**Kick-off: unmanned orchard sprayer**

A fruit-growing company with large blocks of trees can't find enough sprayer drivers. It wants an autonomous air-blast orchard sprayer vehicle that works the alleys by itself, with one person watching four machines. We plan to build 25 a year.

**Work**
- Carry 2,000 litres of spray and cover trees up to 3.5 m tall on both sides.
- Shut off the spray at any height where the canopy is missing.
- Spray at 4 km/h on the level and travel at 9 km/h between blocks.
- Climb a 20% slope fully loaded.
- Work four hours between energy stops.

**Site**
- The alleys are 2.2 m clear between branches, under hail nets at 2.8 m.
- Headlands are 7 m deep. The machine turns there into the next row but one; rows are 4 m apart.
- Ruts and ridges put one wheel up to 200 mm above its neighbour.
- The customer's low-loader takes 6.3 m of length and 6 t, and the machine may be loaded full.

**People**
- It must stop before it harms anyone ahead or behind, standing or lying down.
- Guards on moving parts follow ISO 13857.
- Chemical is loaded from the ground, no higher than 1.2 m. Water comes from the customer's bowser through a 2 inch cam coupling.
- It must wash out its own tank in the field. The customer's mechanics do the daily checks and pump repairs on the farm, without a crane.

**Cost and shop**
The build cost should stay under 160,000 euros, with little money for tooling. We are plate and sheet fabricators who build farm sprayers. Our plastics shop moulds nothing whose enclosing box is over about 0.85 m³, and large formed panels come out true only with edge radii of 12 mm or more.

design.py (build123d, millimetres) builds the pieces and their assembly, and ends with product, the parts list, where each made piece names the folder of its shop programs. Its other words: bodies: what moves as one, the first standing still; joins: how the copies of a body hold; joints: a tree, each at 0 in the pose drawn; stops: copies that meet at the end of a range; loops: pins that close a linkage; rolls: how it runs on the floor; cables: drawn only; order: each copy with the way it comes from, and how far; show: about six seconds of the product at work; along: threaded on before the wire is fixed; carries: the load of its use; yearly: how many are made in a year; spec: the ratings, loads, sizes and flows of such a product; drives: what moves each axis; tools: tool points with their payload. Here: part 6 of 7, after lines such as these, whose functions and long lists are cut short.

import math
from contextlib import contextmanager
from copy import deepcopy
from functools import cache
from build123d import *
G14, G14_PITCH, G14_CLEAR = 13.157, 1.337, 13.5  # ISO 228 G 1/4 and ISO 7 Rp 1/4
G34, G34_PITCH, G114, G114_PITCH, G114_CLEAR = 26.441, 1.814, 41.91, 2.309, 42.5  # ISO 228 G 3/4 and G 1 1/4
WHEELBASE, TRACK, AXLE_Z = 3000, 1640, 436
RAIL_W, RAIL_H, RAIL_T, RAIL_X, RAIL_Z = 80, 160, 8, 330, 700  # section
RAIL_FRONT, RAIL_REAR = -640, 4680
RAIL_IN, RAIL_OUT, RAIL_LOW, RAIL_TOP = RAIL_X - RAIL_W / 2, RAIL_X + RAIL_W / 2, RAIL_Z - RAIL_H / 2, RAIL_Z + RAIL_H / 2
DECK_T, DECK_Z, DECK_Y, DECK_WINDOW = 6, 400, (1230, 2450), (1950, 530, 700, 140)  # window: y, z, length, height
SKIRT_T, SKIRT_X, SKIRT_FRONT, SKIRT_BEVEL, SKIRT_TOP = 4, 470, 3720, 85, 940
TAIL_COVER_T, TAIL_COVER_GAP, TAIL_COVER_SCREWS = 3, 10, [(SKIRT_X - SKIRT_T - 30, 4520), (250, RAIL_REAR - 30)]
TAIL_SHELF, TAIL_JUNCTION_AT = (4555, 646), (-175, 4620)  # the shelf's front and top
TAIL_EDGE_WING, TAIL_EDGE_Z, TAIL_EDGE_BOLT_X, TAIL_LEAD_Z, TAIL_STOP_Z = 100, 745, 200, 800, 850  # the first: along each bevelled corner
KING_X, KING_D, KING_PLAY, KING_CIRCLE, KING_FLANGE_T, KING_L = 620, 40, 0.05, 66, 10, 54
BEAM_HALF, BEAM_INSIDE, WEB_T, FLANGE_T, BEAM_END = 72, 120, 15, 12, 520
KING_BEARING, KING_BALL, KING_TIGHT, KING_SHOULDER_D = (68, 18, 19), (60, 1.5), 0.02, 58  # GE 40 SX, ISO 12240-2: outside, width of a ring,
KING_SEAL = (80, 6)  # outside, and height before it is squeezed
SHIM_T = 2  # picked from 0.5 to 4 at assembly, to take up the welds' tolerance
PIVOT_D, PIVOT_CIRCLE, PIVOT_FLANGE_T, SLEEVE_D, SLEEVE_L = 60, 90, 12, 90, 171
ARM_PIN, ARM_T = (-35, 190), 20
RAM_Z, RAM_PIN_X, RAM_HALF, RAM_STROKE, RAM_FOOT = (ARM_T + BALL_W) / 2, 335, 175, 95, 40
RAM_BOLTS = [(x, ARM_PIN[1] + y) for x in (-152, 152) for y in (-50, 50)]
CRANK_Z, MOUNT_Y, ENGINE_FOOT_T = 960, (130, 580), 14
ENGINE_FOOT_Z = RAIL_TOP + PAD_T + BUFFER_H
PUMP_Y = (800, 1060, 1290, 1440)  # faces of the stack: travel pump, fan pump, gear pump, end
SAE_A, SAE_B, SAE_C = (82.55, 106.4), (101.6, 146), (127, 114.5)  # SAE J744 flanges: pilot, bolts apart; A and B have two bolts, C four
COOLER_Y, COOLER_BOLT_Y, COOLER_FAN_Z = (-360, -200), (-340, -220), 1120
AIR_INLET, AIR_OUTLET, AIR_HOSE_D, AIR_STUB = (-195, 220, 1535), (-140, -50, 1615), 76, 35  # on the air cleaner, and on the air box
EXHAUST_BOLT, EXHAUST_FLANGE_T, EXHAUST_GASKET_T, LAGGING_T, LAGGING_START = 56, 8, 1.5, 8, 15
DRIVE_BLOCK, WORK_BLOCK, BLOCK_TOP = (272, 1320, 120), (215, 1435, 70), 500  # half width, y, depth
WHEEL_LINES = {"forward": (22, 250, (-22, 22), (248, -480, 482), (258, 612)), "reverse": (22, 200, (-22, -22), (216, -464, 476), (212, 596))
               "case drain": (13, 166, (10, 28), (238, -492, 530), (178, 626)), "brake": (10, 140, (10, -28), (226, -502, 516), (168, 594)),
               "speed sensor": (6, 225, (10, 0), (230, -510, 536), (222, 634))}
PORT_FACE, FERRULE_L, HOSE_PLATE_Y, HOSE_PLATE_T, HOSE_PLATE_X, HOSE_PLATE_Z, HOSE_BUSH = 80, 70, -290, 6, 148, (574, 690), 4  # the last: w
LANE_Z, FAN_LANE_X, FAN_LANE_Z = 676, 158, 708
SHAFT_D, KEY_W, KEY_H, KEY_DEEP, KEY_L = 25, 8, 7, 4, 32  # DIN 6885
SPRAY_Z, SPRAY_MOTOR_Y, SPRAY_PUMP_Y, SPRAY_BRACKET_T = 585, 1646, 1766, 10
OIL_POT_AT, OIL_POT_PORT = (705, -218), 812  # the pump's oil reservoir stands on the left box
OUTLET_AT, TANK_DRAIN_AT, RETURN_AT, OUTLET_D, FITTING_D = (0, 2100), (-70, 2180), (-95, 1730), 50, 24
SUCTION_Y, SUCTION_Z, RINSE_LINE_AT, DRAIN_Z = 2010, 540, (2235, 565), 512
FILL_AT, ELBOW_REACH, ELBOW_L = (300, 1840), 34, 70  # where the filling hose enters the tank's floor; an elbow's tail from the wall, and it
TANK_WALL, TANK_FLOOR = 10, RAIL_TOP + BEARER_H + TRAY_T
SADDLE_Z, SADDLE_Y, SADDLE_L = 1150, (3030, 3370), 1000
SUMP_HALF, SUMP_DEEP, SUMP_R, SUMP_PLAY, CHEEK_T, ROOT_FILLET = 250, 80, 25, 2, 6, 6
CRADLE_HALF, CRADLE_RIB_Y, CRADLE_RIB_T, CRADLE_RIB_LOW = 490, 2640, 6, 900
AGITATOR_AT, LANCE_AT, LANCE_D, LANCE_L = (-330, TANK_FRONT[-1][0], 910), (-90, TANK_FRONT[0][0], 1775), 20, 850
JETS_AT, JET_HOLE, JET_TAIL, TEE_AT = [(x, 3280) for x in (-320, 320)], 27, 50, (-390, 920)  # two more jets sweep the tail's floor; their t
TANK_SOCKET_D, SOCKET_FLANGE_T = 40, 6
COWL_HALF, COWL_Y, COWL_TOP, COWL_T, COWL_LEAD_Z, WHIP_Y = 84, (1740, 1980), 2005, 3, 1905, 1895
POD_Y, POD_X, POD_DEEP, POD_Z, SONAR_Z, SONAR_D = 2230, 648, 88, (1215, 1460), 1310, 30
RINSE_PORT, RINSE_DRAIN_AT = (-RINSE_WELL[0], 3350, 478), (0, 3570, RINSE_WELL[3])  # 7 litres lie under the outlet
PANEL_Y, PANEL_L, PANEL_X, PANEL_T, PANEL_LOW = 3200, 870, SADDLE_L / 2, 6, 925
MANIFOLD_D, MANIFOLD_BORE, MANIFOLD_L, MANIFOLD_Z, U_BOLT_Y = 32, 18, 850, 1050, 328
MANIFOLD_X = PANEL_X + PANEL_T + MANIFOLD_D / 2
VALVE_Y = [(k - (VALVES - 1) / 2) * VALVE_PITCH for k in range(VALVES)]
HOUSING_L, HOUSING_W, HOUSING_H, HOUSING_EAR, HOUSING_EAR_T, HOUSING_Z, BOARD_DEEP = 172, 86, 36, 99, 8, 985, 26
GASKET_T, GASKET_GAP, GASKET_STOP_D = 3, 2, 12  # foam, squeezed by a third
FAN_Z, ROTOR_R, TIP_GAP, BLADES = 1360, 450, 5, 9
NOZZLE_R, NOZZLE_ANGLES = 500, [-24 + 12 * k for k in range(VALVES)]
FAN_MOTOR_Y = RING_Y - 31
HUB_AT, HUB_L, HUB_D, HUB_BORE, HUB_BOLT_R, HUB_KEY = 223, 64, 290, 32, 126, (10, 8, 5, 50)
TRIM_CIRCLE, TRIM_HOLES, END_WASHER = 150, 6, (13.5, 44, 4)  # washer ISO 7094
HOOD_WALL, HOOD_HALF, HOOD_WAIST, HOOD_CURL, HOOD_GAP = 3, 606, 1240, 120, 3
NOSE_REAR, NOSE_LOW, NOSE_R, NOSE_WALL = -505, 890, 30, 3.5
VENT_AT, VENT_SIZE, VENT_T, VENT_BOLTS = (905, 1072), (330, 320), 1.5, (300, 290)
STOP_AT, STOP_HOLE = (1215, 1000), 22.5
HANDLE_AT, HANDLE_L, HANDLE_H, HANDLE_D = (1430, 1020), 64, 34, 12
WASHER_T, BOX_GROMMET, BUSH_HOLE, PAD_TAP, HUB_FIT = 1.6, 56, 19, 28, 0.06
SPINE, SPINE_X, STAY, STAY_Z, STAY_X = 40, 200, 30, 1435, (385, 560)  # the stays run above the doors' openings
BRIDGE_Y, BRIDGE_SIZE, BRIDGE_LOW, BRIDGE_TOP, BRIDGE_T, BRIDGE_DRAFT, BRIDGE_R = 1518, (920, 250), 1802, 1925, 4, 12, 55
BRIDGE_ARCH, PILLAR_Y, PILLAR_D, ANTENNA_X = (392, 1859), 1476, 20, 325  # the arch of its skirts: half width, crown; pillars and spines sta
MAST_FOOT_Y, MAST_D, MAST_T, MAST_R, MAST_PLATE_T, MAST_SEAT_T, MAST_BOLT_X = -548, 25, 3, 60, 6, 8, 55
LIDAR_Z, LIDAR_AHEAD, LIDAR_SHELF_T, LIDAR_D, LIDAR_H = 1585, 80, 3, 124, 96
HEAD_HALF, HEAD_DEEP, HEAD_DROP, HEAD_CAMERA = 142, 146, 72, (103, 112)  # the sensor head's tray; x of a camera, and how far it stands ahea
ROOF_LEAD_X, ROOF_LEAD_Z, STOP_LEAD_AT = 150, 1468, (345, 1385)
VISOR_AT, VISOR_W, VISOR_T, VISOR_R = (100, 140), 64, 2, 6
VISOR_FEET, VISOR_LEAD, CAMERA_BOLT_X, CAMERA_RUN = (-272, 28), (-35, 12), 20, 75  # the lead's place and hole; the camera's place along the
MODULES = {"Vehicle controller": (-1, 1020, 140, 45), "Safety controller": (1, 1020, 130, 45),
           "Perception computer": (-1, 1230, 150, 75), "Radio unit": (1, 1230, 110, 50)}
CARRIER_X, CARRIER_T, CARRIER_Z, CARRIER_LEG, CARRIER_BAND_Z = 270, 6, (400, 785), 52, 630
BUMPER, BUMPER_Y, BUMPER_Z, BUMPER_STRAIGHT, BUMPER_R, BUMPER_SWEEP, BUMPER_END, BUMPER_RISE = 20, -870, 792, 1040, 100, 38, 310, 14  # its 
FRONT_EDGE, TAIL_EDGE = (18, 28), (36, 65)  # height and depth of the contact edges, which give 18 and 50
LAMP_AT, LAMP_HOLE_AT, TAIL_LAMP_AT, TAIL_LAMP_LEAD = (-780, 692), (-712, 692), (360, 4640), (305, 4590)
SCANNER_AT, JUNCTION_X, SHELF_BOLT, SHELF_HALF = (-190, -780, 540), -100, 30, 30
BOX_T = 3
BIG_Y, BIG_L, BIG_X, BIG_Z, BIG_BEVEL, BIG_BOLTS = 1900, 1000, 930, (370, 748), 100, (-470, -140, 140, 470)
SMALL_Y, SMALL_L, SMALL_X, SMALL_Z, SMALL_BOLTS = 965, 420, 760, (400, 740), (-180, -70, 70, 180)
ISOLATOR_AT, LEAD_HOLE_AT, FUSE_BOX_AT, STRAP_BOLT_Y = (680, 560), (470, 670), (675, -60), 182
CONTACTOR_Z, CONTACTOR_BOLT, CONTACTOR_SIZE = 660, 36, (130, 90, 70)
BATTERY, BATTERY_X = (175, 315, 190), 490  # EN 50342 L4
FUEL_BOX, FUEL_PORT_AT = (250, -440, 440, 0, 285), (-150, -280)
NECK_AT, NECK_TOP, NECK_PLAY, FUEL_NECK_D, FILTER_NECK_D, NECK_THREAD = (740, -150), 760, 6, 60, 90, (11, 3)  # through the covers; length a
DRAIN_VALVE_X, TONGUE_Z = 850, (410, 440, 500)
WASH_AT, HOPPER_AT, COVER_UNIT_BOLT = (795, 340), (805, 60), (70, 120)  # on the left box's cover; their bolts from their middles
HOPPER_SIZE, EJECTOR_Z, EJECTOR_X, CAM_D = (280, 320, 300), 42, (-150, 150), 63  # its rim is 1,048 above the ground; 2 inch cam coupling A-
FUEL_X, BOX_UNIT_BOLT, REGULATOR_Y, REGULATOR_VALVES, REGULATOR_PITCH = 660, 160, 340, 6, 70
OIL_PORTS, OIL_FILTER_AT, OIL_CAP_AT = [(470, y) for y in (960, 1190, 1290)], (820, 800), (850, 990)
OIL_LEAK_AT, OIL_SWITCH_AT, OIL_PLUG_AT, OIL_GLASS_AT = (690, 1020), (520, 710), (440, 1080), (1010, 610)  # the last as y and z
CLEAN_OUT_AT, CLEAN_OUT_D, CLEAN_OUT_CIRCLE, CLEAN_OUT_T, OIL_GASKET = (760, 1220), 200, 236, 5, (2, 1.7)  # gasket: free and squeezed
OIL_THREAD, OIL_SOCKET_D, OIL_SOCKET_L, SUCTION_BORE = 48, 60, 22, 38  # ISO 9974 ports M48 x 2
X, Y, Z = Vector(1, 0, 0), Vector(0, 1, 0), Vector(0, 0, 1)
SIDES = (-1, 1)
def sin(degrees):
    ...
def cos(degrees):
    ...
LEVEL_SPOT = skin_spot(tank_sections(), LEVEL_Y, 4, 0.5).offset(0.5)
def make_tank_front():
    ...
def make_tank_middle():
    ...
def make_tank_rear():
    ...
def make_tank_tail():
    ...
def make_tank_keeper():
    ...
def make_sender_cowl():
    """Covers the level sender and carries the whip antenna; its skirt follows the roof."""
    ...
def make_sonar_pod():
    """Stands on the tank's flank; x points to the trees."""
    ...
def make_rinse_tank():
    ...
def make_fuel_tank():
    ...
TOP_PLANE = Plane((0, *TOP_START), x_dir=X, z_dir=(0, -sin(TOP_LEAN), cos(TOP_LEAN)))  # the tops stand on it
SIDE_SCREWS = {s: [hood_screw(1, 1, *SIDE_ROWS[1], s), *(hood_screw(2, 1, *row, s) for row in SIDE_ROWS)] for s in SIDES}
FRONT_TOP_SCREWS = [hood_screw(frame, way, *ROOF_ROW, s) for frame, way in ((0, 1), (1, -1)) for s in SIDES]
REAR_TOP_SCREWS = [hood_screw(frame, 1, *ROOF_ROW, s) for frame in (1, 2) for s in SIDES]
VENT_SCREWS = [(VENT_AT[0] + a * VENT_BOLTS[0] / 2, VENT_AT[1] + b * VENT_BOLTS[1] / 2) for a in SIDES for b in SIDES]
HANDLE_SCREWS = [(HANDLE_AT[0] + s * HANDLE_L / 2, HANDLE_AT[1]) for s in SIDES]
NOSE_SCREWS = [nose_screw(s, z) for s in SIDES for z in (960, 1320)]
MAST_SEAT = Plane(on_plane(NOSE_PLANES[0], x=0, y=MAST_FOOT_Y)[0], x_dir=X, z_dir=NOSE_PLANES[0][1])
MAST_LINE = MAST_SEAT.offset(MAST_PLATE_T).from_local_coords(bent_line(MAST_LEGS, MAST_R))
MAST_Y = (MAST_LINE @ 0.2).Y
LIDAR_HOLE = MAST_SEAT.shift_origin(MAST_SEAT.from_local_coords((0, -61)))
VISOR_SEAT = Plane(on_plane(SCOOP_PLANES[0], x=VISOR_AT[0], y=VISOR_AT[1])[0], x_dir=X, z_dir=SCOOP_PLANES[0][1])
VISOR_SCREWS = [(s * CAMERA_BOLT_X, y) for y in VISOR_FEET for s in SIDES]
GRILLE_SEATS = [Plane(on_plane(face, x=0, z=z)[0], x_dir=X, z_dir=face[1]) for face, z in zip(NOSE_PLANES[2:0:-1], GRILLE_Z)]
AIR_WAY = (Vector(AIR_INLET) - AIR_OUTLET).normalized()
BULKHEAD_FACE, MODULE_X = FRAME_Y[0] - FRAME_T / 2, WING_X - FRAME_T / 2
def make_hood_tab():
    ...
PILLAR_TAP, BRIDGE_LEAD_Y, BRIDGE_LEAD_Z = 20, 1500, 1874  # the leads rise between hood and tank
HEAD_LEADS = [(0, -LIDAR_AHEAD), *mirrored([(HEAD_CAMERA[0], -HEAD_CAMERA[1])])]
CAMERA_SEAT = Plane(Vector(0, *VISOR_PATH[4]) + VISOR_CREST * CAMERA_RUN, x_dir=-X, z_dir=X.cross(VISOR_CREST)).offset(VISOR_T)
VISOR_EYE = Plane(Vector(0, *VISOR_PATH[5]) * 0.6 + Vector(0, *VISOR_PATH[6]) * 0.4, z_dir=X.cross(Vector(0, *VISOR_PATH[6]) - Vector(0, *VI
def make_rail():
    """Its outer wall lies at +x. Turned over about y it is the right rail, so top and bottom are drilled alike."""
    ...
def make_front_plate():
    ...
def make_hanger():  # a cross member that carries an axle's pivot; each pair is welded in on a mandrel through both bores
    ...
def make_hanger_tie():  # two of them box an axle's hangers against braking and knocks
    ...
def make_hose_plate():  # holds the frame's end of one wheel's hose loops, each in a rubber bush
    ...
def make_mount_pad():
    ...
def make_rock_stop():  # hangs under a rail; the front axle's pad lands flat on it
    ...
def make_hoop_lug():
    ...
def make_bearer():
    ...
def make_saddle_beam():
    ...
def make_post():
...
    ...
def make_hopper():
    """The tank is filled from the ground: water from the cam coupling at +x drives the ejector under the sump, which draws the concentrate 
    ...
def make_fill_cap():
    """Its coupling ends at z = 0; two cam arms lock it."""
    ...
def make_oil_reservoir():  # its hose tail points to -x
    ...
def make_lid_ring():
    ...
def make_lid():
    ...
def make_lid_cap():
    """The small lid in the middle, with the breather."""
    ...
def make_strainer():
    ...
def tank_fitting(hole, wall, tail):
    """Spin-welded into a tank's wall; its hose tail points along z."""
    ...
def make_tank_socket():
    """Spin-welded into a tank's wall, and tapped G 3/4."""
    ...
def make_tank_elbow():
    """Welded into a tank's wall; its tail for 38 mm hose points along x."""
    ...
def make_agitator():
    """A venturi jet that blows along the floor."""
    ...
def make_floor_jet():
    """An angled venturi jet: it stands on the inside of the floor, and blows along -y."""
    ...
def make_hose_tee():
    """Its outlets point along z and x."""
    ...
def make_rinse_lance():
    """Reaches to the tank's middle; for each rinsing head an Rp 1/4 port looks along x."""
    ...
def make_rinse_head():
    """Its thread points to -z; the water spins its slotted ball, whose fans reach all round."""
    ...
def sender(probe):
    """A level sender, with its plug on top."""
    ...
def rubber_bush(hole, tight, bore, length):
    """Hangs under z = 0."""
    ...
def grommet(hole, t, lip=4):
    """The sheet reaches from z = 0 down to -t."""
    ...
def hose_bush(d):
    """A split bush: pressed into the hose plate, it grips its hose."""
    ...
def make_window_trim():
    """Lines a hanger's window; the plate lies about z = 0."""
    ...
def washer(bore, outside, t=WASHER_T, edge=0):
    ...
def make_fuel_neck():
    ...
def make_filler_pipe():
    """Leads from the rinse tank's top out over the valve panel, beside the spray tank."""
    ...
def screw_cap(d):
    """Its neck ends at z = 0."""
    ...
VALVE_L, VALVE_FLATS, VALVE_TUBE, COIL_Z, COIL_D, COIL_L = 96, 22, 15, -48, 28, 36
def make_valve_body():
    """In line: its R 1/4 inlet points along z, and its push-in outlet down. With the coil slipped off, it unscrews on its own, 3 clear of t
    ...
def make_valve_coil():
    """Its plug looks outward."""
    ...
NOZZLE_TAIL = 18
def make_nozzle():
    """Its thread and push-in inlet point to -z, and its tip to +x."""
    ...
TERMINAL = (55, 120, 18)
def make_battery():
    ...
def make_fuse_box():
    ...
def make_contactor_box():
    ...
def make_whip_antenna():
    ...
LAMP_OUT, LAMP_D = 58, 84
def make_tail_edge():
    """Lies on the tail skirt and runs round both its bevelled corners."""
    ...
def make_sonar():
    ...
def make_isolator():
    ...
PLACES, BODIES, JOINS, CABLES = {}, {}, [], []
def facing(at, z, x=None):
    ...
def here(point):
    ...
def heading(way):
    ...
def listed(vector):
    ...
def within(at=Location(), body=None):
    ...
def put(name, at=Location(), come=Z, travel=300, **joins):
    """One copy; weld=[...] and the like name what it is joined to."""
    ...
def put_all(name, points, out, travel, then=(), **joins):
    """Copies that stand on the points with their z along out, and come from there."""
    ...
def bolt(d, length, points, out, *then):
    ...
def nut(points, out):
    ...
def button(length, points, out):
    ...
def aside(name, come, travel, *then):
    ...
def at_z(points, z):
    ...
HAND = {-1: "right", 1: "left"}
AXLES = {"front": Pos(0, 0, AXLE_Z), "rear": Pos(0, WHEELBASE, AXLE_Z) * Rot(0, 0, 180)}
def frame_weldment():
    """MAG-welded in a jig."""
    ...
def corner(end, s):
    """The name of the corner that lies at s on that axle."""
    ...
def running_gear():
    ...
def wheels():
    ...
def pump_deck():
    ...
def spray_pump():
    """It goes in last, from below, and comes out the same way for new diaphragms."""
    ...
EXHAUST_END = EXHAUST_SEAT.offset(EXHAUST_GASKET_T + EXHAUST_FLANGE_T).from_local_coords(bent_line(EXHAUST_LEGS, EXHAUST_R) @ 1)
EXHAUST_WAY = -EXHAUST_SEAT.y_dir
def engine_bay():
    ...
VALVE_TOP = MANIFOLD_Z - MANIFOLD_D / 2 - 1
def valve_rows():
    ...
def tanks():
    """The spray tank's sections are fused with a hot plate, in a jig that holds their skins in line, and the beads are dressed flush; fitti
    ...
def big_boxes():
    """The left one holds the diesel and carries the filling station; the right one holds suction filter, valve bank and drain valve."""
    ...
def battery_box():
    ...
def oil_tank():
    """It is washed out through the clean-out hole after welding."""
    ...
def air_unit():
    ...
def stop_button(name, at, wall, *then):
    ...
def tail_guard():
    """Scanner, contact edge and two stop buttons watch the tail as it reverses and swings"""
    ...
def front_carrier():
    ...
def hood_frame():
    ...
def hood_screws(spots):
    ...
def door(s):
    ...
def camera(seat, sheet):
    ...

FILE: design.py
def hood():
    with aside("nose", -Y, 400):
        nose = put("Nose")
        for seat in GRILLE_SEATS:
            put("Grille", seat.offset(-NOSE_WALL - VENT_T).location, Y, glue=[nose])
    hood_screws(NOSE_SCREWS)
    with aside("front top", Z, 500):
        top = put("Hood front top", TOP_PLANE.location)
        with within(VISOR_SEAT.location):
            with aside("camera", Z, 100):
                put("Visor")
                put_all("Lead grommet", [VISOR_EYE.offset(VISOR_T).origin], VISOR_EYE.z_dir, 10)
                camera(CAMERA_SEAT.location, VISOR_T)
            button(16, at_z(VISOR_SCREWS, VISOR_T), Z)
            nut(at_z(VISOR_SCREWS, -HOOD_WALL), -Z)
        put("Air box", come=-Z, travel=250, glue=[top])
    put("Hood rear top", TOP_PLANE.location, travel=500)
    hood_screws([*FRONT_TOP_SCREWS, *REAR_TOP_SCREWS])
    put("Diffuser", facing(EXHAUST_END, EXHAUST_WAY, -Y), EXHAUST_WAY, 200, clamp=["Exhaust pipe-1"])
    for s in SIDES:
        with aside(f"{HAND[s]} side panel", X * s, 400):
            put(f"Hood {HAND[s]}")
            put("Vent", facing((s * HOOD_HALF, *VENT_AT), X * s, Y), X * s, 50)
            button(16, [(s * (HOOD_HALF + VENT_T), *p) for p in VENT_SCREWS], X * s)
            nut([(s * (HOOD_HALF - HOOD_WALL), *p) for p in VENT_SCREWS], X * -s)
            put("Panel handle", facing((s * HOOD_HALF, *HANDLE_AT), X * s, Z), X * s, 50)
            button(12, [(s * (HOOD_HALF - HOOD_WALL), *p) for p in HANDLE_SCREWS], X * -s)
            stop_button(HAND[s], facing((s * HOOD_HALF, *STOP_AT), X * s, Y), HOOD_WALL)
        hood_screws(SIDE_SCREWS[s])
        door(s)
    with aside("mast", MAST_SEAT.z_dir, 100):
        foot = put("Mast foot", MAST_SEAT.location)
        mast = put("Mast", MAST_SEAT.offset(MAST_PLATE_T).location, MAST_SEAT.z_dir, weld=[foot])
        put("Lidar shelf", Pos(0, MAST_Y, LIDAR_Z), -Y, weld=[mast])
        put("Cable bush", MAST_SEAT.offset(MAST_PLATE_T).location, -MAST_SEAT.z_dir, 20, press=[foot])
        put("Mast antenna", Pos(MAST_LINE @ 1), travel=50, press=[mast])
        put("Lidar", Pos(0, MAST_Y - LIDAR_AHEAD, LIDAR_Z), -Y)
        bolt(6, 12, [(s * SHELF_BOLT, MAST_Y - LIDAR_AHEAD, LIDAR_Z - LIDAR_SHELF_T) for s in SIDES], -Z)
        for s in SIDES:
            camera(facing((s * HEAD_CAMERA[0], MAST_Y - HEAD_CAMERA[1], LIDAR_Z), Z, -X), LIDAR_SHELF_T)
    with within(MAST_SEAT.location):
        bolt(8, 20, [(s * MAST_BOLT_X, 0, MAST_PLATE_T) for s in SIDES], Z)
    with aside("bridge", Z, 200):
        put("Bridge")
        for name, places in (("Satellite antenna", (-ANTENNA_X, ANTENNA_X)), ("Beacon", (0,))):
            put_all(name, [(x, BRIDGE_Y, BRIDGE_TOP) for x in places], Z, 30)
        put_all("Antenna nut", [(x, BRIDGE_Y, BRIDGE_TOP - BRIDGE_T) for x in (-ANTENNA_X, 0, ANTENNA_X)], -Z, 30)
    bolt(10, 20, [(s * SPINE_X, PILLAR_Y, BRIDGE_TOP) for s in SIDES], Z)


for stage in (frame_weldment, pump_deck, running_gear, engine_bay, valve_rows, tanks, big_boxes, battery_box, oil_tank, tail_guard, air_unit, front_carrier, hood_frame, hood, wheels, spray_pump):
    stage()


# ---------------------------------------------------------------- hoses and leads, hidden runs

# Each ends on its port or plug; their unions, hose clips and the ties that hold them to the frame aren't drawn

def lay(d, *corners, finish="black rubber"):
    """A hose or lead from corner to corner, with bends of 3.3 diameters. A corner is a point of the frame, or (body, point)."""
    bodies, points = zip(*[c if isinstance(c[0], str) else ("frame", c) for c in (c if isinstance(c, tuple) else tuple(c) for c in corners)])
    points = [Vector(*p) for p in points]
    ways = [(b - a).normalized() for a, b in zip(points, points[1:])]
    through = [(bodies[0], points[0], ways[0])]
    for body, p, a, b in zip(bodies[1:], points[1:], ways, ways[1:]):
        run = 3.3 * d * math.tan(math.radians(a.get_angle(b) / 2))
        through += [(body, p - a * run, a), (body, p + b * run, b)] if run > 0.5 else [(body, p, a)]
    through.append((bodies[-1], points[-1], ways[-1]))
    CABLES.append({"d": d, "finish": finish, "through": [[body, listed(p), listed(way)] for body, p, way in through]})

UPPER_LANE, STEER_LANES, SENSOR_LANE, LEAD_DROP_X = 716, {"front": (108, 625), "rear": (RAM_BOLTS[2][0], 640)}, 616, 124
FRONT_PORTS, REAR_PORTS = WORK_BLOCK[1] - 16, WORK_BLOCK[1] + 16
STEER_HELD, LOOP_RISE = 450, 55  # from the axle to the first tie of the steering cylinder's lines; the slope of a wheel's loops at their far end


def drop(x, y, z):
    """The last two corners of a line that comes down on a valve block."""
    return (x, y, z), (x, y, BLOCK_TOP)


def link(s):
    """From the drive block to the work block."""
    x, z = s * (DRIVE_BLOCK[0] - 12), DECK_Z + 50
    return (x, DRIVE_BLOCK[1] + DRIVE_BLOCK[2] / 2, z), (x, WORK_BLOCK[1], z), (s * WORK_BLOCK[0], WORK_BLOCK[1], z)


def bow(*points):
    """Leads the last line in from a part that moves: (body, point, way) for each end of its rigid fitting, and from there it hangs free."""
    CABLES[-1]["through"][:0] = [[body, listed(here(p)), listed(heading(way))] for body, p, way in points]


def axle_lines():
    """Each wheel's lines leave the motor's flank and hang in a free loop, 790 long or more, to the hose plate; lock and rock part its ends by 630 at most."""
    for (end, at), way in zip(AXLES.items(), (1, -1)):
        beam, ports = "front axle" if end == "front" else "frame", (FRONT_PORTS if end == "front" else REAR_PORTS)
        with within(at):
            for s in SIDES:
                for d, lane, (x, z), (loop_x, loop_y, loop_z), (held_x, held_z) in WHEEL_LINES.values():
                    held = [here((s * held_x, HOSE_PLATE_Y + y, held_z - AXLE_Z)) for y in (-10, 30)]
                    lay(d, *held, here((s * lane, -140, LANE_Z - AXLE_Z)), *drop(way * s * lane, DRIVE_BLOCK[1] - way * (30 if d > 6 else 5), LANE_Z))
                    bow(*((corner(end, s) + " knuckle", (s * (KING_X + x), -PORT_FACE - y, z), -Y) for y in (0, FERRULE_L)),
                        ("frame", (s * loop_x, loop_y, loop_z - AXLE_Z), (-s * cos(LOOP_RISE), 0, sin(LOOP_RISE))))
                x, (lane, z) = RAM_BOLTS[2][0], STEER_LANES[end]
                lay(13, here((s * lane, STEER_HELD, z - AXLE_Z)), *drop(way * s * lane, ports, z))
                bow((beam, (s * x, ARM_PIN[1], RAM_Z + RAM_HEAD), Z))
            lane, lands = (-84, (-36, 1408)) if end == "front" else (-LEAD_DROP_X, (-LEAD_DROP_X, ports))
            lay(6, here((way * lane, STEER_HELD, SENSOR_LANE - AXLE_Z)), (lane, lands[1] - way * 60, SENSOR_LANE), *drop(*lands, SENSOR_LANE))
            bow((beam, (0, ARM_PIN[1], RAM_Z + 48), Z))


def oil_lines():
    tails, under = OIL_TOP + 36, [CRANK_Z - h for _, h in PUMP_BODY]
    for s in SIDES:
        lay(32, (s * 45, 960, under[0]), (s * 45, 960, LANE_Z), *drop(s * 45, DRIVE_BLOCK[1], LANE_Z))
        lay(19, (s * 22, SPRAY_MOTOR_Y - MOTOR_L[SAE_A], SPRAY_Z), *drop(s * 22, REAR_PORTS + 4, SPRAY_Z))
    for (x, y), to, (half, _) in zip(OIL_PORTS, (960, 1190, 1400), PUMP_BODY):
        lay(SUCTION_BORE + 10, (x, y, tails), (x, y, CRANK_Z), *([(200, to, CRANK_Z)] if to != y else []), (half, to, CRANK_Z))
    lay(25, (0, FRONT_PORTS, under[2]), (0, FRONT_PORTS, BLOCK_TOP))
    lay(10, (0, 1020, under[0]), (0, 1020, 740), *drop(82, 1275, 740))  # charge pressure, for the brakes
    lane, back = lambda s, y: (s * FAN_LANE_X, y, FAN_LANE_Z), FAN_MOTOR_Y - MOTOR_L[SAE_B]
    fan = lambda s: [lane(s, 1760), lane(s, 3741), (s * 32, 3741, 1050), (s * 32, 3741, FAN_Z - 14), (s * 32, back, FAN_Z - 14)]
    lay(32, (-40, 1170, under[1]), (-40, 1170, 752), (-66, 1480, 752), lane(-1, 1700), *fan(-1)[1:])
    # The fan motor's return and the travel loop's flushing oil join the gear pump's in the work block; all of it goes through cooler and filter.
    lay(32, *drop(66, 1440, FAN_LANE_Z)[::-1], *fan(1))
    lay(13, *link(1))
    lay(40, *drop(-66, 1440, FAN_LANE_Z)[::-1], lane(-1, 760), lane(-1, COOLER_Y[1] - 60))
    x, y = OIL_FILTER_AT
    lay(40, lane(1, COOLER_Y[1] - 60), lane(1, 480), (190, y, FILTER_PORT_Z), (x - 48, y, FILTER_PORT_Z))
    # Leak oil of all five piston motors gathers in the drive block, and goes through both pump cases to the tank, past cooler and filter.
    lay(13, (0, back, FAN_Z + 36), (0, 3792, FAN_Z + 36), (0, 3792, 1100), (225, 3792, UPPER_LANE), (225, 1500, UPPER_LANE), *drop(85, 1360, UPPER_LANE))
    lay(19, *drop(0, DRIVE_BLOCK[1], 790)[::-1], (30, 1170, 790), (30, 1170, under[1]))
    lay(19, (-PUMP_BODY[1][0], 1200, CRANK_Z), (-170, 1200, CRANK_Z), (-170, 980, CRANK_Z), (-PUMP_BODY[0][0], 980, CRANK_Z))
    lay(19, (PUMP_BODY[0][0], 900, 1010), (540, 900, 1010), (540, 900, 800), (*OIL_LEAK_AT, 800), (*OIL_LEAK_AT, tails))
    lay(5, (*OIL_SWITCH_AT, tails), (*OIL_SWITCH_AT, 750), (400, 870, 750), (400, 870, 795), (LEAD_DROP_X, 870, 795), *drop(LEAD_DROP_X, 1300, 795))
    lay(6, (0, back, FAN_Z - 46), (0, 3812, FAN_Z - 46), (0, 3812, 1060), (195, 3812, UPPER_LANE), (195, 1560, UPPER_LANE), *drop(118, 1458, UPPER_LANE))  # fan speed


def engine_lines():
    for x, z in WATER_PORTS:
        lay(38, (x, COOLER_Y[1] + 30, z), (x, 40, z))
    for x, z, y in AIR_PORTS:
        lay(50, (x, COOLER_Y[1] + 30, z), (x, y, z))
    lay(AIR_HOSE_D + 10, AIR_WAY * AIR_STUB + AIR_OUTLET, AIR_WAY * -AIR_STUB + AIR_INLET)
    sender = Vector(FUEL_X + FUEL_PORT_AT[0], BIG_Y + FUEL_PORT_AT[1], BOX_FLOOR + FUEL_BOX[4] + 8)
    for d, way, (x, z), y, lane in ((9, -Y, (434, 702), 1340, FUEL_FILTER_AT[0] + 20), (7, -X, (424, 714), 1358, FUEL_FILTER_AT[0])):  # feed and return
        lay(d, sender + way * 32, sender + way * 62, (x, 1440, z), (x, y, z), (x, y, 905), (lane, y - 30, 905), (lane, FUEL_FILTER_AT[1], 905), (lane, FUEL_FILTER_AT[1], 980))
    lay(5, sender + Z * 18, sender + Z * 52, (410, 1560, 718), (410, 1376, 718), (410, 1376, 795), *drop(LEAD_DROP_X, 1372, 795))


REGULATOR_PORT_Y, REGULATOR_PORT_Z = BIG_Y - REGULATOR_Y + 70, BOX_FLOOR + 60


def regulator_port(k, y, above=0):
    x = REGULATOR_X[k] - FUEL_X
    return (x, REGULATOR_PORT_Y, REGULATOR_PORT_Z + above), (x, y, REGULATOR_PORT_Z + above)


def spray_lines():
    tails, inlet = TANK_FLOOR - SUMP_DEEP - 45, PANEL_Y - MANIFOLD_L / 2 - 36
    lay(46, (*OUTLET_AT, tails), (*OUTLET_AT, SUCTION_Z), (-FILTER_PORT_X, OUTLET_AT[1], SUCTION_Z))
    lay(46, (-FILTER_PORT_X, SUCTION_Y, SUCTION_Z), (-PUMP_INLET_L, SUCTION_Y, SUCTION_Z))
    lay(46, (*TANK_DRAIN_AT, tails), (*TANK_DRAIN_AT, DRAIN_Z), (ELBOW_L - DRAIN_VALVE_X, TANK_DRAIN_AT[1], DRAIN_Z))
    (x, port, low), (y, z), over = RINSE_PORT, RINSE_LINE_AT, AXLE_Z + BEAM_HALF + 26
    lay(46, (x - ELBOW_REACH, port - ELBOW_L, low), (x - ELBOW_REACH, 3235, low), (-190, 3130, over), (-190, 2700, over), (-190, 2500, z), (-190, y, z), (-FILTER_PORT_X, y, z))
    (x, y), z, ejector = FILL_AT, TANK_FLOOR - ELBOW_REACH, BIG_Z[1] + EJECTOR_Z
    lay(46, (HOPPER_AT[0] + EJECTOR_X[0], y, ejector), (580, y, ejector), (450, y, z), (x + ELBOW_L, y, z))
    (x, z), (pot, y) = PUMP_NECK, OIL_POT_AT
    lay(16, (x, PUMP_AXIS_Y, z), (x, PUMP_AXIS_Y, OIL_POT_PORT), (190, BIG_Y + y, OIL_POT_PORT), (pot - OIL_POT_D / 2 - 12, BIG_Y + y, OIL_POT_PORT))
    (x, y, z), tail = LANCE_AT, SOCKET_FLANGE_T + 36
    lay(16, *regulator_port(0, 1700), (-835, 1700, 620), (-431, 1470, 708), (-431, 1345, 708), (-431, 1345, 1060), (-431, 1290, 1160), (-431, 1290, 1400), (x, 1400, z), (x, y - tail, z))
    x, y, z = AGITATOR_AT
    lay(16, *regulator_port(1, 1720, TWIN_PORT), (-765, 1720, 660), (-409, 1490, 708), (-409, 1345, 708), (-409, 1345, z), (x, 1440, z), (x, y - tail, z))
    (x, z), back = TEE_AT, CRADLE_RIB_Y + CRADLE_RIB_T
    lay(16, *regulator_port(1, 1790), (-765, 1790, 732), (-402, 1990, 732), (-402, 2100, 732), (-405, 2250, 704), (-405, 2470, 704), (x, 2540, z), (x, back - JET_TAIL, z))
    for at, start in zip(JETS_AT, ([(x, back + 74, z)], [(x + 40, back + 35, z), (-x, back + 35, z)])):
        lay(16, *start, (math.copysign(x, at[0]), 3200, z), (*at, z + 80), (*at, SADDLE_Z + TANK_WALL - JET_TAIL))
    lay(25, *regulator_port(2, 1942), (-440, 1942, 575), (-117, 1942, 575))
    lay(25, *regulator_port(3, RETURN_AT[1]), (-440, RETURN_AT[1], 560), (*RETURN_AT, 560), (*RETURN_AT, TANK_FLOOR - 45))
    rise = lambda s: [(s * MANIFOLD_X, inlet - 55, 900), (s * MANIFOLD_X, inlet - 55, MANIFOLD_Z), (s * MANIFOLD_X, inlet, MANIFOLD_Z)]
    lay(16, *regulator_port(4, 1695), (-440, 1695, 505), (-240, 1695, 490), (-240, 1830, 440), (-240, 2370, 440), (230, 2370, 440), (230, 2540, 505), (420, 2540, 505), (420, 2540, 780), *rise(1))
    lay(16, *regulator_port(5, 1830), (-420, 1830, 692), (-420, 2500, 692), *rise(-1))
    for s in SIDES:
        for k, (y, a) in enumerate(zip(VALVE_Y, NOZZLE_ANGLES[::-1])):
            lane, z, at = s * (MANIFOLD_X + 9 * (k % 5 - 2)), 905 - 9 * (k < 5), (s * NOZZLE_R * cos(a), FAN_Z + NOZZLE_R * sin(a))
            lay(8, (s * MANIFOLD_X, PANEL_Y + y, VALVE_TOP - VALVE_L), (s * MANIFOLD_X, PANEL_Y + y, z), (lane, PANEL_Y + y + 70, z), (lane, 3788 - 9 * (k % 3), z),
                (at[0], 3788 - 9 * (k % 3), at[1]), (at[0], DEFLECTOR_BACK - NOZZLE_TAIL, at[1]))


PLUG_X, JUNCTION_BACK, TAIL_JUNCTION_TOP = MODULE_X - 20, RAIL_FRONT + 70, TAIL_SHELF[1] + 70


def plug(name, y, to):
    """The first two corners of a lead from a controller's plugs down to z = to, or from its top up to there."""
    s, z, height, _ = MODULES[name]
    return (s * PLUG_X, y, z - height / 2 - 12 if to < z else z + height / 2), (s * PLUG_X, y, to)


def lane_to(name, x, y):
    """The end of a lead that runs along the frame at x to a controller."""
    return (x, y + 90, UPPER_LANE), *plug(name, y, UPPER_LANE)[::-1]


def out_of_box(angle, inside, outside, rise):
    """A lead's way through a grommet of the battery box: its place in the bundle, where it turns inside and outside, and up to where it then rises."""
    x, z = (-LEAD_HOLE_AT[0] + 15 * cos(angle), LEAD_HOLE_AT[1] + 15 * sin(angle)) if angle is not None else (-LEAD_HOLE_AT[0], LEAD_HOLE_AT[1])
    return (x, inside, z), (x, outside, z), (x, outside, rise)


def supply_leads():
    vehicle, safety, *_ = MODULES
    post_x, top, lid, red = -BATTERY_X - TERMINAL[0], SMALL_Z[0] + BOX_T + BATTERY[2], SMALL_Z[0] + BOX_T + 80, "red rubber"
    minus, plus = [SMALL_Y + s * TERMINAL[1] for s in SIDES]
    fuse = lambda y, z: [(-635, y, lid), (-635, y, z)]
    x, back, z = -ISOLATOR_AT[0], SMALL_Y + SMALL_L / 2 - 46, ISOLATOR_AT[1]
    lay(11, (post_x, plus, top), (post_x, plus, 660), (x, 1070, 660), (x, 1070, z), (x, back, z), finish=red)
    lay(11, (x - 11, back + 16, z), (-735, back + 16, z), (-735, 800, z), (-735, 800, 670), *out_of_box(180, 800, 660, STARTER_AT[1]), (STARTER_AT[0], 600, STARTER_AT[1]), (STARTER_AT[0], 520, STARTER_AT[1]), finish=red)
    lay(11, (post_x, minus, top), (post_x, minus, 657), *out_of_box(240, 790, 620, 1000), (-170, 620, 1000))
    lay(8, (post_x - 9, minus, 584), (-700, minus, 584), (-700, minus, 440), (-700, SMALL_Y - FUSE_BOX_AT[1] - 90, 440))  # the fuse box's return
    foot = ENGINE_FOOT_Z + ENGINE_FOOT_T / 2
    lay(10, (-RAIL_X, MOUNT_Y[0] + 45, foot), (-RAIL_X, 250, foot), (-RAIL_X, 250, RAIL_TOP), finish="copper")  # earths the frame past the rubber mounts
    # The alternator charges through its own fuse on the battery's side of the isolator.
    lay(10, *fuse(950, 657), *out_of_box(300, 830, 603, 1100), (-260, 290, 1100), (-260, 230, 1100), finish=red)
    lay(10, (post_x - 9, plus, 584), (-650, plus, 584), (-650, plus, lid), finish=red)
    lay(8, (x, back + 16, z - 11), (x, back + 16, 440), (x, SMALL_Y - FUSE_BOX_AT[1] + 90, 440), finish=red)
    over_rail = lambda lane, y: [(lane, y, 815), (lane, y, UPPER_LANE)]
    lay(10, *fuse(985, 670), *out_of_box(None, 870, 640, 815), *over_rail(-252, 640), *lane_to(vehicle, -252, -495))
    lay(6, *fuse(1045, 683), *out_of_box(60, 930, 668, 815), *over_rail(-205, 668), (-205, -490, UPPER_LANE), (JUNCTION_X - 30, -530, UPPER_LANE), (JUNCTION_X - 30, JUNCTION_BACK, UPPER_LANE))
    (jx, jy), rear = TAIL_JUNCTION_AT, SMALL_Y + CONTACTOR_SIZE[0] / 2
    lay(6, *fuse(1105, 612), (-455, 1105, 612), *out_of_box(0, 1120, 1306, 795), (-252, 1306, 795), (-252, 1380, UPPER_LANE), (-252, 4450, UPPER_LANE), (jx - 30, 4530, 700), (jx - 30, jy - 50, 700))
    # The contactors: their feed, their coils and mirror contacts, and the rails of engine, drives and spray.
    face = BOX_T + CONTACTOR_SIZE[2] - SMALL_X
    lay(10, (-712, 990, lid), (-712, 990, CONTACTOR_Z - CONTACTOR_SIZE[1] / 2), finish=red)
    lay(6, (face, 915, 683), (-600, 915, 683), *out_of_box(120, 830, 654, 815), *over_rail(-190, 654), (-190, -400, UPPER_LANE), (-190, -470, 740), *plug(safety, -517, 740)[::-1])
    lay(8, (face, 1015, 670), (-600, 1015, 670), *out_of_box(0, 900, 684, 1150), (-195, 600, 1150), (-195, ECU_AT[1] + 100, 1150))
    lay(10, (-705, rear, 690), (-705, 1090, 690), *out_of_box(120, 1130, 1320, 808), *drop(-LEAD_DROP_X, 1320, 808))
    lay(12, (-720, rear, 635), (-720, 1105, 635), *out_of_box(240, 1130, 1335, 0)[:2], (-420, 1368, 686), (-420, 1450, 686), (-485, 1460, 520), (-485, BIG_Y - REGULATOR_Y - 42, 520))


def control_leads():
    vehicle, safety, computer, radio = MODULES
    lay(8, *lane_to(vehicle, -220, -540)[::-1], (-220, 270, UPPER_LANE), (-195, 270, 1150), (-195, ECU_AT[1] - 100, 1150))
    lay(8, *lane_to(vehicle, -236, -517)[::-1], (-236, 1150, UPPER_LANE), *drop(-LEAD_DROP_X, 1285, UPPER_LANE))
    lay(10, *link(-1))
    for k, at in enumerate((1368, 1348)):  # pump coils
        y, z = PUMP_Y[k] + 130, CRANK_Z + PUMP_BODY[k][1] + 24
        lay(6, *drop(-LEAD_DROP_X, at, z)[::-1], (-LEAD_DROP_X, y, z), (-85, y, z))
    lay(10, *plug(vehicle, -610, 900), *plug(safety, -610, 900)[::-1])
    lay(8, plug(vehicle, -640, 1190)[0], plug(computer, -640, 1100)[0])
    lay(8, *plug(computer, -600, 1115), *plug(radio, -600, 1115)[::-1])
    bank = BIG_Y - REGULATOR_Y + 42
    lay(8, *drop(-200, REAR_PORTS, 530)[::-1], (-200, 1650, 530), (-475, 1650, 530), (-475, bank, 530))
    lay(6, (-625, bank, 530), (-625, 1680, 530), (-600, 1900, 640), (-600, FILTER_Y - 5, 640))  # the filter's motor valve
    gland = lambda s, k, z: [(s * (PANEL_X - GASKET_GAP - GLAND_DEEP), PANEL_Y + GLAND_X[k], at) for at in (z, HOUSING_Z - HOUSING_W / 2 + 10)]
    lay(8, (-555, bank, 530), (-555, 1660, 530), (-420, 1760, 712), (-420, 2470, 712), (-420, 2700, 880), *gland(-1, 0, 880))
    lay(8, (-500, bank, 530), (-500, 1670, 530), (-212, 1670, 530), (-212, 1830, 440), (-212, 2340, 440), (200, 2340, 465), (200, 2580, 530), (400, 2580, 530), (400, 2580, 720), (400, 2700, 880), *gland(1, 0, 880))
    for s in SIDES:
        plugs = [PANEL_Y + y for y in VALVE_Y]
        x, out, z = s * (MANIFOLD_X + COIL_D / 2 + 12), s * (MANIFOLD_X + COIL_D / 2 + 34), VALVE_TOP + COIL_Z - 18
        lay(6, *gland(s, 1, 885)[::-1], (s * 486, plugs[-1] + 60, 872), (out, plugs[-1] + 60, 872), (out, plugs[-1] + 60, z), (out, plugs[-1] + 4, z), (x, plugs[-1] + 4, z))
        for a, b in zip(plugs, plugs[1:]):  # the loom loops from plug to plug
            lay(6, (x, a + 4, z), (out, a + 4, z), (out, b - 4, z), (x, b - 4, z))
        x, y = s * (POD_X + 20), POD_Y + s * 30
        lay(7, (x, POD_Y, SONAR_Z - 4), (x, POD_Y, SONAR_Z - 24), (x, y, POD_Z[0] + 40), (x, y, 1120), (s * 650, 2110, 900), (s * 590, 2080, 812), (s * 274, 2080, 812),
            (s * 274, 2080, 606), (s * 274, 1560, 606), *drop(s * 184, REAR_PORTS, 606))
        x, z = s * STOP_LEAD_AT[0], STOP_LEAD_AT[1]
        lay(6, (s * (HOOD_HALF - 47), *STOP_AT), (s * 510, *STOP_AT), (s * 510, 1170, 1300), (s * 510, 900, STAY_Z), (s * 510, 500, STAY_Z), (s * 372, -330, STAY_Z),
            (x, -385, STAY_Z), (x, -400, z), (x, -468, z), (x, -468, 915),
            *([(x, -560, 915), *plug(safety, -560, 915)[::-1]] if s > 0 else [(200, -468, 915), *plug(safety, -582, 915)[::-1]]))


def guard_leads():
    """They all lie above the scanners' planes."""
    safety, hole, side_x = list(MODULES)[1], LAMP_HOLE_AT, JUNCTION_X + 55
    into = lambda x, z, y: [(x, -685, z), (x, y, z), (side_x, y, z)]
    lay(10, (JUNCTION_X + 30, JUNCTION_BACK, 690), (JUNCTION_X + 30, -535, 690), *plug(safety, -538, 690)[::-1])
    with within(SCANNER_SEAT.location):
        lay(6, here((0, -55, 25)), here((0, -88, 25)), here((0, -88, -60)), (-60, -685, RAIL_Z - 50), *into(0, RAIL_Z - 9, -610))
    edge = BUMPER_SEAT.from_local_coords((0, -BUMPER, -FRONT_EDGE[0] / 2))
    lay(5, edge, edge - Z * 24, (0, -720, RAIL_Z + 9), *into(0, RAIL_Z + 9, -610)[1:])
    for s in SIDES:
        x = s * (CARRIER_X + LAMP_OUT)
        lay(6, (x, LAMP_AT[0] + 26, LAMP_AT[1]), (x, *hole), (s * 60, *hole), *into(s * 9, RAIL_Z, -600 + s * 12))
    (jx, jy), top = TAIL_JUNCTION_AT, TAIL_JUNCTION_TOP
    lay(10, (jx + 35, jy - 50, 700), (jx + 35, 4520, 700), (252, 4400, UPPER_LANE), *lane_to(safety, 252, -495))
    with within(TAIL_SCANNER_SEAT.location):
        lay(6, here((-55, 0, 25)), here((-95, 0, 25)), here((-95, 0, -110)), (-264, 3900, 670), (-264, 4400, 670), (jx, 4500, 670), (jx, jy - 50, 670))
    lay(5, (jx, SKIRT_REAR + 26, TAIL_EDGE_Z + 18), (jx, SKIRT_REAR + 26, TAIL_LEAD_Z), (jx, jy + 35, TAIL_LEAD_Z), (jx, jy + 35, top))
    for s, seat in TAIL_STOPS.items():
        bend = seat.offset(-68).origin
        lay(6, seat.offset(-47).origin, bend, (bend.X, bend.Y, 795), (jx + s * 25, jy, 795), (jx + s * 25, jy, top))
        (x, y), (lead_x, lead_y), z = TAIL_LAMP_AT, TAIL_LAMP_LEAD, SKIRT_TOP + TAIL_COVER_T + LAMP_OUT
        lay(6, *((at, lead_y, high) for at, high in ((jx + s * 55, 690), (s * 272, 690), (s * 272, 830), (s * lead_x, 890), (s * lead_x, z), (s * x, z))), (s * x, y - 26, z))


def sensor_leads():
    *_, computer, radio = MODULES
    roof = lambda x, to, name, y: [(x, 660, 1735), (x, 250, 1690), (x, -10, 1520), (to, -240, 1500), (to, -400, ROOF_LEAD_Z), (to, -470, ROOF_LEAD_Z), *plug(name, y, 1380)[::-1]]
    y, under = BRIDGE_Y, BRIDGE_TOP - 16
    for s in (-1, 0, 1):
        lay(5, (s * ANTENNA_X, y, under + 14), (s * ANTENNA_X, y, 1885), (s * 6, BRIDGE_LEAD_Y, 1885), (s * 6, BRIDGE_LEAD_Y, 1735), *roof(s * 6, ROOF_LEAD_X + s * 6, radio, -550 + s * 20))
    ahead = lambda x: [(x, 1762, COWL_LEAD_Z), (x, 1720, COWL_LEAD_Z), (x, 1662, BRIDGE_LEAD_Z), (x, BRIDGE_LEAD_Y + 6, BRIDGE_LEAD_Z), (x, BRIDGE_LEAD_Y + 6, 1728)]
    lay(5, LEVEL_SPOT.offset(8).origin - LEVEL_SPOT.z_dir.cross(X) * 32, *ahead(-3), *roof(-14, -ROOF_LEAD_X - 6, computer, -530))
    lay(5, (0, WHIP_Y, COWL_TOP - 2), (0, WHIP_Y, 1964), (3, 1790, 1964), (3, 1762, 1935), *ahead(3), *roof(14, ROOF_LEAD_X + 12, radio, -510))
    probe = LEVEL_SPOT.offset(-70).origin
    lay(6, LEVEL_SPOT.offset(-40).origin, probe, (0, probe.Y, TANK_FLOOR + TANK_WALL))  # the sender's probe hangs to the floor
    with within(VISOR_SEAT.location):
        back, eye = [CAMERA_SEAT.from_local_coords((0, -run, 24)) for run in (25, 88)], VISOR_EYE.origin
        lay(5, *map(here, (*back, (0, back[1].Y, eye.Z), (0, VISOR_LEAD[0], eye.Z), (0, VISOR_LEAD[0], -50))), (60, 20, 1600), *roof(22, 6 - ROOF_LEAD_X, computer, -560)[2:])
    for k, (x, y) in zip((0, 1, -1), HEAD_LEADS):
        lay(5, (x, MAST_Y + y, LIDAR_Z), (x, MAST_Y + y, LIDAR_Z - 36), *(LIDAR_HOLE.offset(out).origin + X * 6 * k for out in (36, -70)), *plug(computer, -600 - 14 * k, 1360)[::-1])
    through = [(MAST_LINE @ t, -(MAST_LINE % t)) for t in (k / 24 * (1 - 30 / MAST_LINE.length) for k in range(24, -1, -1))]
    lay(4, through[-1][0], through[-1][0] - MAST_SEAT.z_dir * 70, *plug(radio, -600, 1360)[::-1])
    CABLES[-1]["through"][:1] = [["frame", listed(p), listed(way)] for p, way in through]


for stage in (axle_lines, oil_lines, engine_lines, spray_lines, supply_leads, control_leads, guard_leads, sensor_leads):
    stage()


def placed(name, piece):
    return [at * piece for at in PLACES[name]]


if __name__ == "__main__":
    assembly = Compound(children=[
        *placed("Rail", make_rail()),  # Rail
        *placed("Hanger", make_hanger()),  # Hanger
        *placed("Hanger tie", make_hanger_tie()),  # Hanger tie
        *placed("Hose plate", make_hose_plate()),  # Hose plate
        *placed("Hose bush 22", hose_bush(22)),  # Hose bush 22
        *placed("Hose bush 13", hose_bush(13)),  # Hose bush 13
        *placed("Hose bush 10", hose_bush(10)),  # Hose bush 10
        *placed("Hose bush 6", hose_bush(6)),  # Hose bush 6
        *placed("Front plate", make_front_plate()),  # Front plate
        *placed("Pump deck", make_pump_deck()),  # Pump deck
        *placed("Pump plate", make_pump_plate()),  # Pump plate
        *placed("Motor bracket", make_motor_bracket()),  # Motor bracket
        *placed("Coupling cover", make_coupling_cover()),  # Coupling cover
        *placed("Tail skirt", make_tail_skirt()),  # Tail skirt
        *placed("Tail shelf", make_tail_shelf()),  # Tail shelf
        *placed("Tail cover", make_tail_cover()),  # Tail cover
        *placed("Mount pad", make_mount_pad()),  # Mount pad
        *placed("Rock stop", make_rock_stop()),  # Rock stop
        *placed("Hoop lug", make_hoop_lug()),  # Hoop lug
        *placed("Air unit lug", make_air_unit_lug()),  # Air unit lug
        *placed("Bearer", make_bearer()),  # Bearer
        *placed("Sump cheek", make_sump_cheek()),  # Sump cheek
        *placed("Tank tray", make_tank_tray()),  # Tank tray
        *placed("Rinse tray", make_rinse_tray()),  # Rinse tray
        *placed("Post", make_post()),  # Post
        *placed("Saddle beam", make_saddle_beam()),  # Saddle beam
        *placed("Cradle rib", make_cradle_rib()),  # Cradle rib
        *placed("Cradle", make_cradle()),  # Cradle
        *placed("Valve panel", make_valve_panel()),  # Valve panel
        *placed("Window trim", make_window_trim()),  # Window trim
        *placed("Drive valve block", valve_block(*DRIVE_BLOCK)),  # Drive valve block
        *placed("Work valve block", valve_block(*WORK_BLOCK)),  # Work valve block
        *placed("M10 x 20 flange bolt", flange_bolt(10, 20)),  # M10 x 20 flange bolt
        *placed("Spray pump case", make_spray_pump_case()),  # Spray pump case
        *placed("Spray pump crank", make_spray_pump_crank()),  # Spray pump crank

        *placed("Shaft key", parallel_key(KEY_W, KEY_H, KEY_L)),  # Shaft key
        *placed("Coupling hub", make_coupling_hub()),  # Coupling hub
        *placed("Coupling spider", make_spider()),  # Coupling spider
        *placed("Set screw", make_set_screw()),  # Set screw
        *placed("M12 x 25 flange bolt", flange_bolt(12, 25)),  # M12 x 25 flange bolt
        *placed("Spray motor case", motor_case(SAE_A)),  # Spray motor case
        *placed("Spray motor shaft", make_motor_shaft()),  # Spray motor shaft
        *placed("M10 x 30 flange bolt", flange_bolt(10, 30)),  # M10 x 30 flange bolt
        *placed("Suction filter", make_suction_filter()),  # Suction filter
        *placed("M8 x 20 flange bolt", flange_bolt(8, 20)),  # M8 x 20 flange bolt
        *placed("Buffer foot", make_buffer_foot()),  # Buffer foot
        *placed("Buffer rubber", make_buffer_rubber()),  # Buffer rubber
        *placed("Buffer top", make_buffer_top()),  # Buffer top
        *placed("Axle pillar", make_axle_pillar()),  # Axle pillar
        *placed("Axle web", make_axle_web()),  # Axle web
        *placed("Axle flange", make_axle_flange()),  # Axle flange
        *placed("Pivot sleeve", make_pivot_sleeve()),  # Pivot sleeve
        *placed("Axle pad", make_axle_pad()),  # Axle pad
        *placed("Fork plate", make_fork_plate()),  # Fork plate
        *placed("Cylinder shelf", make_cylinder_shelf()),  # Cylinder shelf
        *placed("Pivot bush", make_pivot_bush()),  # Pivot bush
        *placed("Knuckle plate", make_knuckle_plate()),  # Knuckle plate
        *placed("Knuckle ear", make_knuckle_ear()),  # Knuckle ear
        *placed("Ear gusset", make_ear_gusset()),  # Ear gusset
        *placed("Steering arm", make_steering_arm()),  # Steering arm
        *placed("Kingpin outer ring", king_ring(False)),  # Kingpin outer ring
        *placed("Kingpin inner ring", king_ring(True)),  # Kingpin inner ring
        *placed("Kingpin seal", washer(KING_BEARING[0] - 1.6, KING_SEAL[0], KING_SEAL[1], 2)),  # Kingpin seal
        *placed("Kingpin shim", washer(KING_D, KING_D + 10, SHIM_T)),  # Kingpin shim
        *placed("Kingpin", make_kingpin()),  # Kingpin
        *placed("M8 x 30 flange bolt", flange_bolt(8, 30)),  # M8 x 30 flange bolt
        *placed("Grease nipple", make_grease_nipple()),  # Grease nipple
        *placed("Cylinder case", make_cylinder_case()),  # Cylinder case
        *placed("Cylinder rod", make_cylinder_rod()),  # Cylinder rod
        *placed("M12 x 40 flange bolt", flange_bolt(12, 40)),  # M12 x 40 flange bolt
        *placed("Track rod", make_track_rod()),  # Track rod
        *placed("Rod end body", make_rod_end_body()),  # Rod end body
        *placed("Rod end ball", make_rod_end_ball()),  # Rod end ball
        *placed("Jam nut", plain_nut(20, 30, 10)),  # Jam nut
        *placed("Joint bolt", joint_bolt(75)),  # Joint bolt
        *placed("Joint nut", plain_nut(20, 30, 18, 6)),  # Joint nut
        *placed("Arm bolt", joint_bolt(90)),  # Arm bolt
        *placed("Wheel motor case", make_wheel_motor_case()),  # Wheel motor case
        *placed("Wheel motor hub", make_wheel_motor_hub()),  # Wheel motor hub
        *placed("M16 x 40 flange bolt", flange_bolt(16, 40)),  # M16 x 40 flange bolt
        *placed("Pivot shim", washer(PIVOT_D, PIVOT_D + 15, SHIM_T)),  # Pivot shim
        *placed("Pivot pin", make_pivot_pin()),  # Pivot pin
        *placed("Engine", make_engine()),  # Engine
        *placed("Engine guard", make_engine_guard()),  # Engine guard
        *placed("Heat shield", make_heat_shield()),  # Heat shield
        *placed("Travel pump", pump(0)),  # Travel pump
        *placed("Fan pump", pump(1)),  # Fan pump
        *placed("Gear pump", pump(2)),  # Gear pump
        *placed("Pump rest", make_pump_rest()),  # Pump rest
        *placed("M12 x 30 flange bolt", flange_bolt(12, 30)),  # M12 x 30 flange bolt
        *placed("Exhaust gasket", exhaust_face(EXHAUST_GASKET_T)),  # Exhaust gasket
        *placed("Exhaust flange", make_exhaust_flange()),  # Exhaust flange
        *placed("Exhaust pipe", make_exhaust_pipe()),  # Exhaust pipe
        *placed("Lagging", make_lagging()),  # Lagging
        *placed("Cooler", make_cooler()),  # Cooler
        *placed("Cooler seal", make_cooler_seal()),  # Cooler seal
        *placed("Debris screen", make_debris_screen()),  # Debris screen
        *placed("Wing screw", make_wing_screw()),  # Wing screw
        *placed("M8 x 16 flange bolt", flange_bolt(8, 16)),  # M8 x 16 flange bolt
        *placed("Manifold", make_manifold()),  # Manifold
        *placed("Valve coil", make_valve_coil()),  # Valve coil
        *placed("Valve body", make_valve_body()),  # Valve body
        *placed("Manifold inlet", threaded_fitting(20, 27, 12, 16, 12)),  # Manifold inlet
        *placed("Manifold plug", threaded_fitting(20, 27, 12, 0, 0)),  # Manifold plug
        *placed("U bolt", make_u_bolt()),  # U bolt
        *placed("M6 flange nut", flange_nut(6)),  # M6 flange nut
        *placed("Driver gasket", make_driver_gasket()),  # Driver gasket
        *placed("Driver housing", make_driver_housing()),  # Driver housing
        *placed("Driver board", make_driver_board()),  # Driver board
        *placed("Board screw", round_screw(2.9, 9.5, 5.5, 2.4, 1.5, 4)),  # Board screw
        *placed("Cable gland", make_gland()),  # Cable gland
        *placed("Gland nut", plain_nut(16, 19, 4)),  # Gland nut
        *placed("M6 x 16 flange bolt", flange_bolt(6, 16)),  # M6 x 16 flange bolt
        *placed("Rinse tank", make_rinse_tank()),  # Rinse tank
        *placed("Small insert", insert(8)),  # Small insert
        *placed("Tank fitting", tank_fitting(FITTING_D, TANK_WALL, 19)),  # Tank fitting
        *placed("Filler pipe", make_filler_pipe()),  # Filler pipe
        *placed("Tank cap", screw_cap(FUEL_NECK_D)),  # Tank cap
        *placed("Tank front", make_tank_front()),  # Tank front
        *placed("Tank middle", make_tank_middle()),  # Tank middle
        *placed("Tank rear", make_tank_rear()),  # Tank rear
        *placed("Tank tail", make_tank_tail()),  # Tank tail
        *placed("Tank outlet", tank_fitting(OUTLET_D, TANK_WALL, 38)),  # Tank outlet
        *placed("Tank socket", make_tank_socket()),  # Tank socket
        *placed("Tank elbow", make_tank_elbow()),  # Tank elbow
        *placed("Rinse plug", threaded_fitting(G34, 32, 14, 0, 0)),  # Rinse plug
        *placed("Floor jet", make_floor_jet()),  # Floor jet
        *placed("Hose tee", make_hose_tee()),  # Hose tee
        *placed("Jet nut", plain_nut(G34, 32, 8)),  # Jet nut
        *placed("Agitator", make_agitator()),  # Agitator
        *placed("Rinse lance", make_rinse_lance()),  # Rinse lance
        *placed("Rinse head", make_rinse_head()),  # Rinse head
        *placed("Lid ring", make_lid_ring()),  # Lid ring
        *placed("Strainer", make_strainer()),  # Strainer
        *placed("Lid", make_lid()),  # Lid
        *placed("Lid cap", make_lid_cap()),  # Lid cap
        *placed("Large insert", insert(12)),  # Large insert
        *placed("Sender bung", rubber_bush(FITTING_D, 1.6, 15.8, 16)),  # Sender bung
        *placed("Tank sender", sender(40)),  # Tank sender
        *placed("Sender cowl", make_sender_cowl()),  # Sender cowl
        *placed("Whip antenna", make_whip_antenna()),  # Whip antenna
        *placed("Antenna nut", plain_nut(16, 24, 8)),  # Antenna nut
        *placed("Pod washer", washer(8.4, 16)),  # Pod washer
        *placed("Pod screw", round_screw(8, 20, 13, 8, 6, 12.8)),  # Pod screw
        *placed("Sonar pod", make_sonar_pod()),  # Sonar pod
        *placed("Sonar", make_sonar()),  # Sonar
        *placed("Sonar nut", plain_nut(SONAR_D, 36, 5)),  # Sonar nut
        *placed("Tank keeper", make_tank_keeper()),  # Tank keeper
        *placed("Big tray", make_big_tray()),  # Big tray
        *placed("Big end", make_big_end()),  # Big end
        *placed("Hood tab", make_hood_tab()),  # Hood tab
        *placed("Box grommet", grommet(BOX_GROMMET, BOX_T)),  # Box grommet
        *placed("Regulator", make_regulator()),  # Regulator
        *placed("Drain valve", make_drain_valve()),  # Drain valve
        *placed("Drain nut", plain_nut(G114, 50, 8)),  # Drain nut
        *placed("Drain cap", screw_cap(G114)),  # Drain cap
        *placed("Wash tank", make_wash_tank()),  # Wash tank
        *placed("Induction hopper", make_hopper()),  # Induction hopper
        *placed("Fill cap", make_fill_cap()),  # Fill cap
        *placed("Oil reservoir", make_oil_reservoir()),  # Oil reservoir
        *placed("Big cover", make_big_cover()),  # Big cover
        *placed("Fuel cover", make_fuel_cover()),  # Fuel cover
        *placed("Filter lid", screw_cap(FILTER_NECK_D)),  # Filter lid
        *placed("Clinch nut", make_clinch_nut()),  # Clinch nut
        *placed("Hatch", make_hatch()),  # Hatch
        *placed("M6 x 10 button screw", button_screw(10)),  # M6 x 10 button screw
        *placed("Fuel tank", make_fuel_tank()),  # Fuel tank
        *placed("Fuel neck", make_fuel_neck()),  # Fuel neck
        *placed("Fuel sender", sender(FUEL_BOX[4] - 20)),  # Fuel sender
        *placed("Battery tray", make_battery_tray()),  # Battery tray
        *placed("Battery end", make_battery_end()),  # Battery end
        *placed("Fuse box", make_fuse_box()),  # Fuse box
        *placed("M6 x 12 flange bolt", flange_bolt(6, 12)),  # M6 x 12 flange bolt
        *placed("Isolator", make_isolator()),  # Isolator
        *placed("Panel nut", plain_nut(22, 27, 6)),  # Panel nut
        *placed("Contactor box", make_contactor_box()),  # Contactor box
        *placed("Battery", make_battery()),  # Battery
        *placed("Battery strap", make_battery_strap()),  # Battery strap
        *placed("Battery cover", make_battery_cover()),  # Battery cover
        *placed("Oil tray", make_oil_tray()),  # Oil tray
        *placed("Oil end", make_oil_end()),  # Oil end
        *placed("Oil baffle", make_oil_baffle()),  # Oil baffle
        *placed("Oil lid", make_oil_lid()),  # Oil lid
        *placed("Oil socket", make_oil_socket()),  # Oil socket
        *placed("Drain plug", threaded_fitting(OIL_THREAD, 55, OIL_REACH, 0, 0)),  # Drain plug
        *placed("Sight glass", make_sight_glass()),  # Sight glass
        *placed("Cleaning gasket", clean_out_face(OIL_GASKET[0], CLEAN_OUT_D)),  # Cleaning gasket
        *placed("Cleaning cover", make_cleaning_cover()),  # Cleaning cover
        *placed("Suction fitting", dip_fitting(SUCTION_BORE + 8, SUCTION_BORE)),  # Suction fitting
        *placed("Leak oil fitting", dip_fitting(19, 14)),  # Leak oil fitting
        *placed("Oil switch", make_oil_switch()),  # Oil switch
        *placed("Return filter", make_return_filter()),  # Return filter
        *placed("Filler cap", make_filler_cap()),  # Filler cap
        *placed("Tail edge", make_tail_edge()),  # Tail edge
        *placed("Scanner bracket", make_scanner_bracket()),  # Scanner bracket
        *placed("Air foot", make_air_foot()),  # Air foot
        *placed("Deflector", make_deflector()),  # Deflector
        *placed("Nacelle", make_nacelle()),  # Nacelle
        *placed("Air cone", make_air_cone()),  # Air cone
        *placed("Vane", make_vane()),  # Vane
        *placed("Nacelle ring", make_nacelle_ring()),  # Nacelle ring
        *placed("Guard hoop", make_guard_hoop()),  # Guard hoop
        *placed("Ring flange", make_ring_flange()),  # Ring flange
        *placed("Nozzle", make_nozzle()),  # Nozzle
        *placed("Nozzle nut", plain_nut(G14, 19, 5)),  # Nozzle nut
        *placed("Outlet screen", make_outlet_screen()),  # Outlet screen
        *placed("Bearing housing", make_bearing_housing()),  # Bearing housing
        *placed("Fan shaft", make_fan_shaft()),  # Fan shaft
        *placed("Bearing outer ring", bearing_ring(False)),  # Bearing outer ring
        *placed("Bearing inner ring", bearing_ring(True)),  # Bearing inner ring
        *placed("Bearing cover", make_bearing_cover()),  # Bearing cover
        *placed("M6 x 20 flange bolt", flange_bolt(6, 20)),  # M6 x 20 flange bolt
        *placed("Fan motor case", motor_case(SAE_B)),  # Fan motor case
        *placed("Fan motor shaft", make_motor_shaft()),  # Fan motor shaft
        *placed("M10 x 35 flange bolt", flange_bolt(10, 35)),  # M10 x 35 flange bolt
        *placed("Hub key", parallel_key(*HUB_KEY[:2], HUB_KEY[3])),  # Hub key
        *placed("Fan hub", make_fan_hub()),  # Fan hub
        *placed("Fan blade", make_fan_blade()),  # Fan blade
        *placed("Clamp disc", make_clamp_disc()),  # Clamp disc
        *placed("End washer", washer(*END_WASHER)),  # End washer
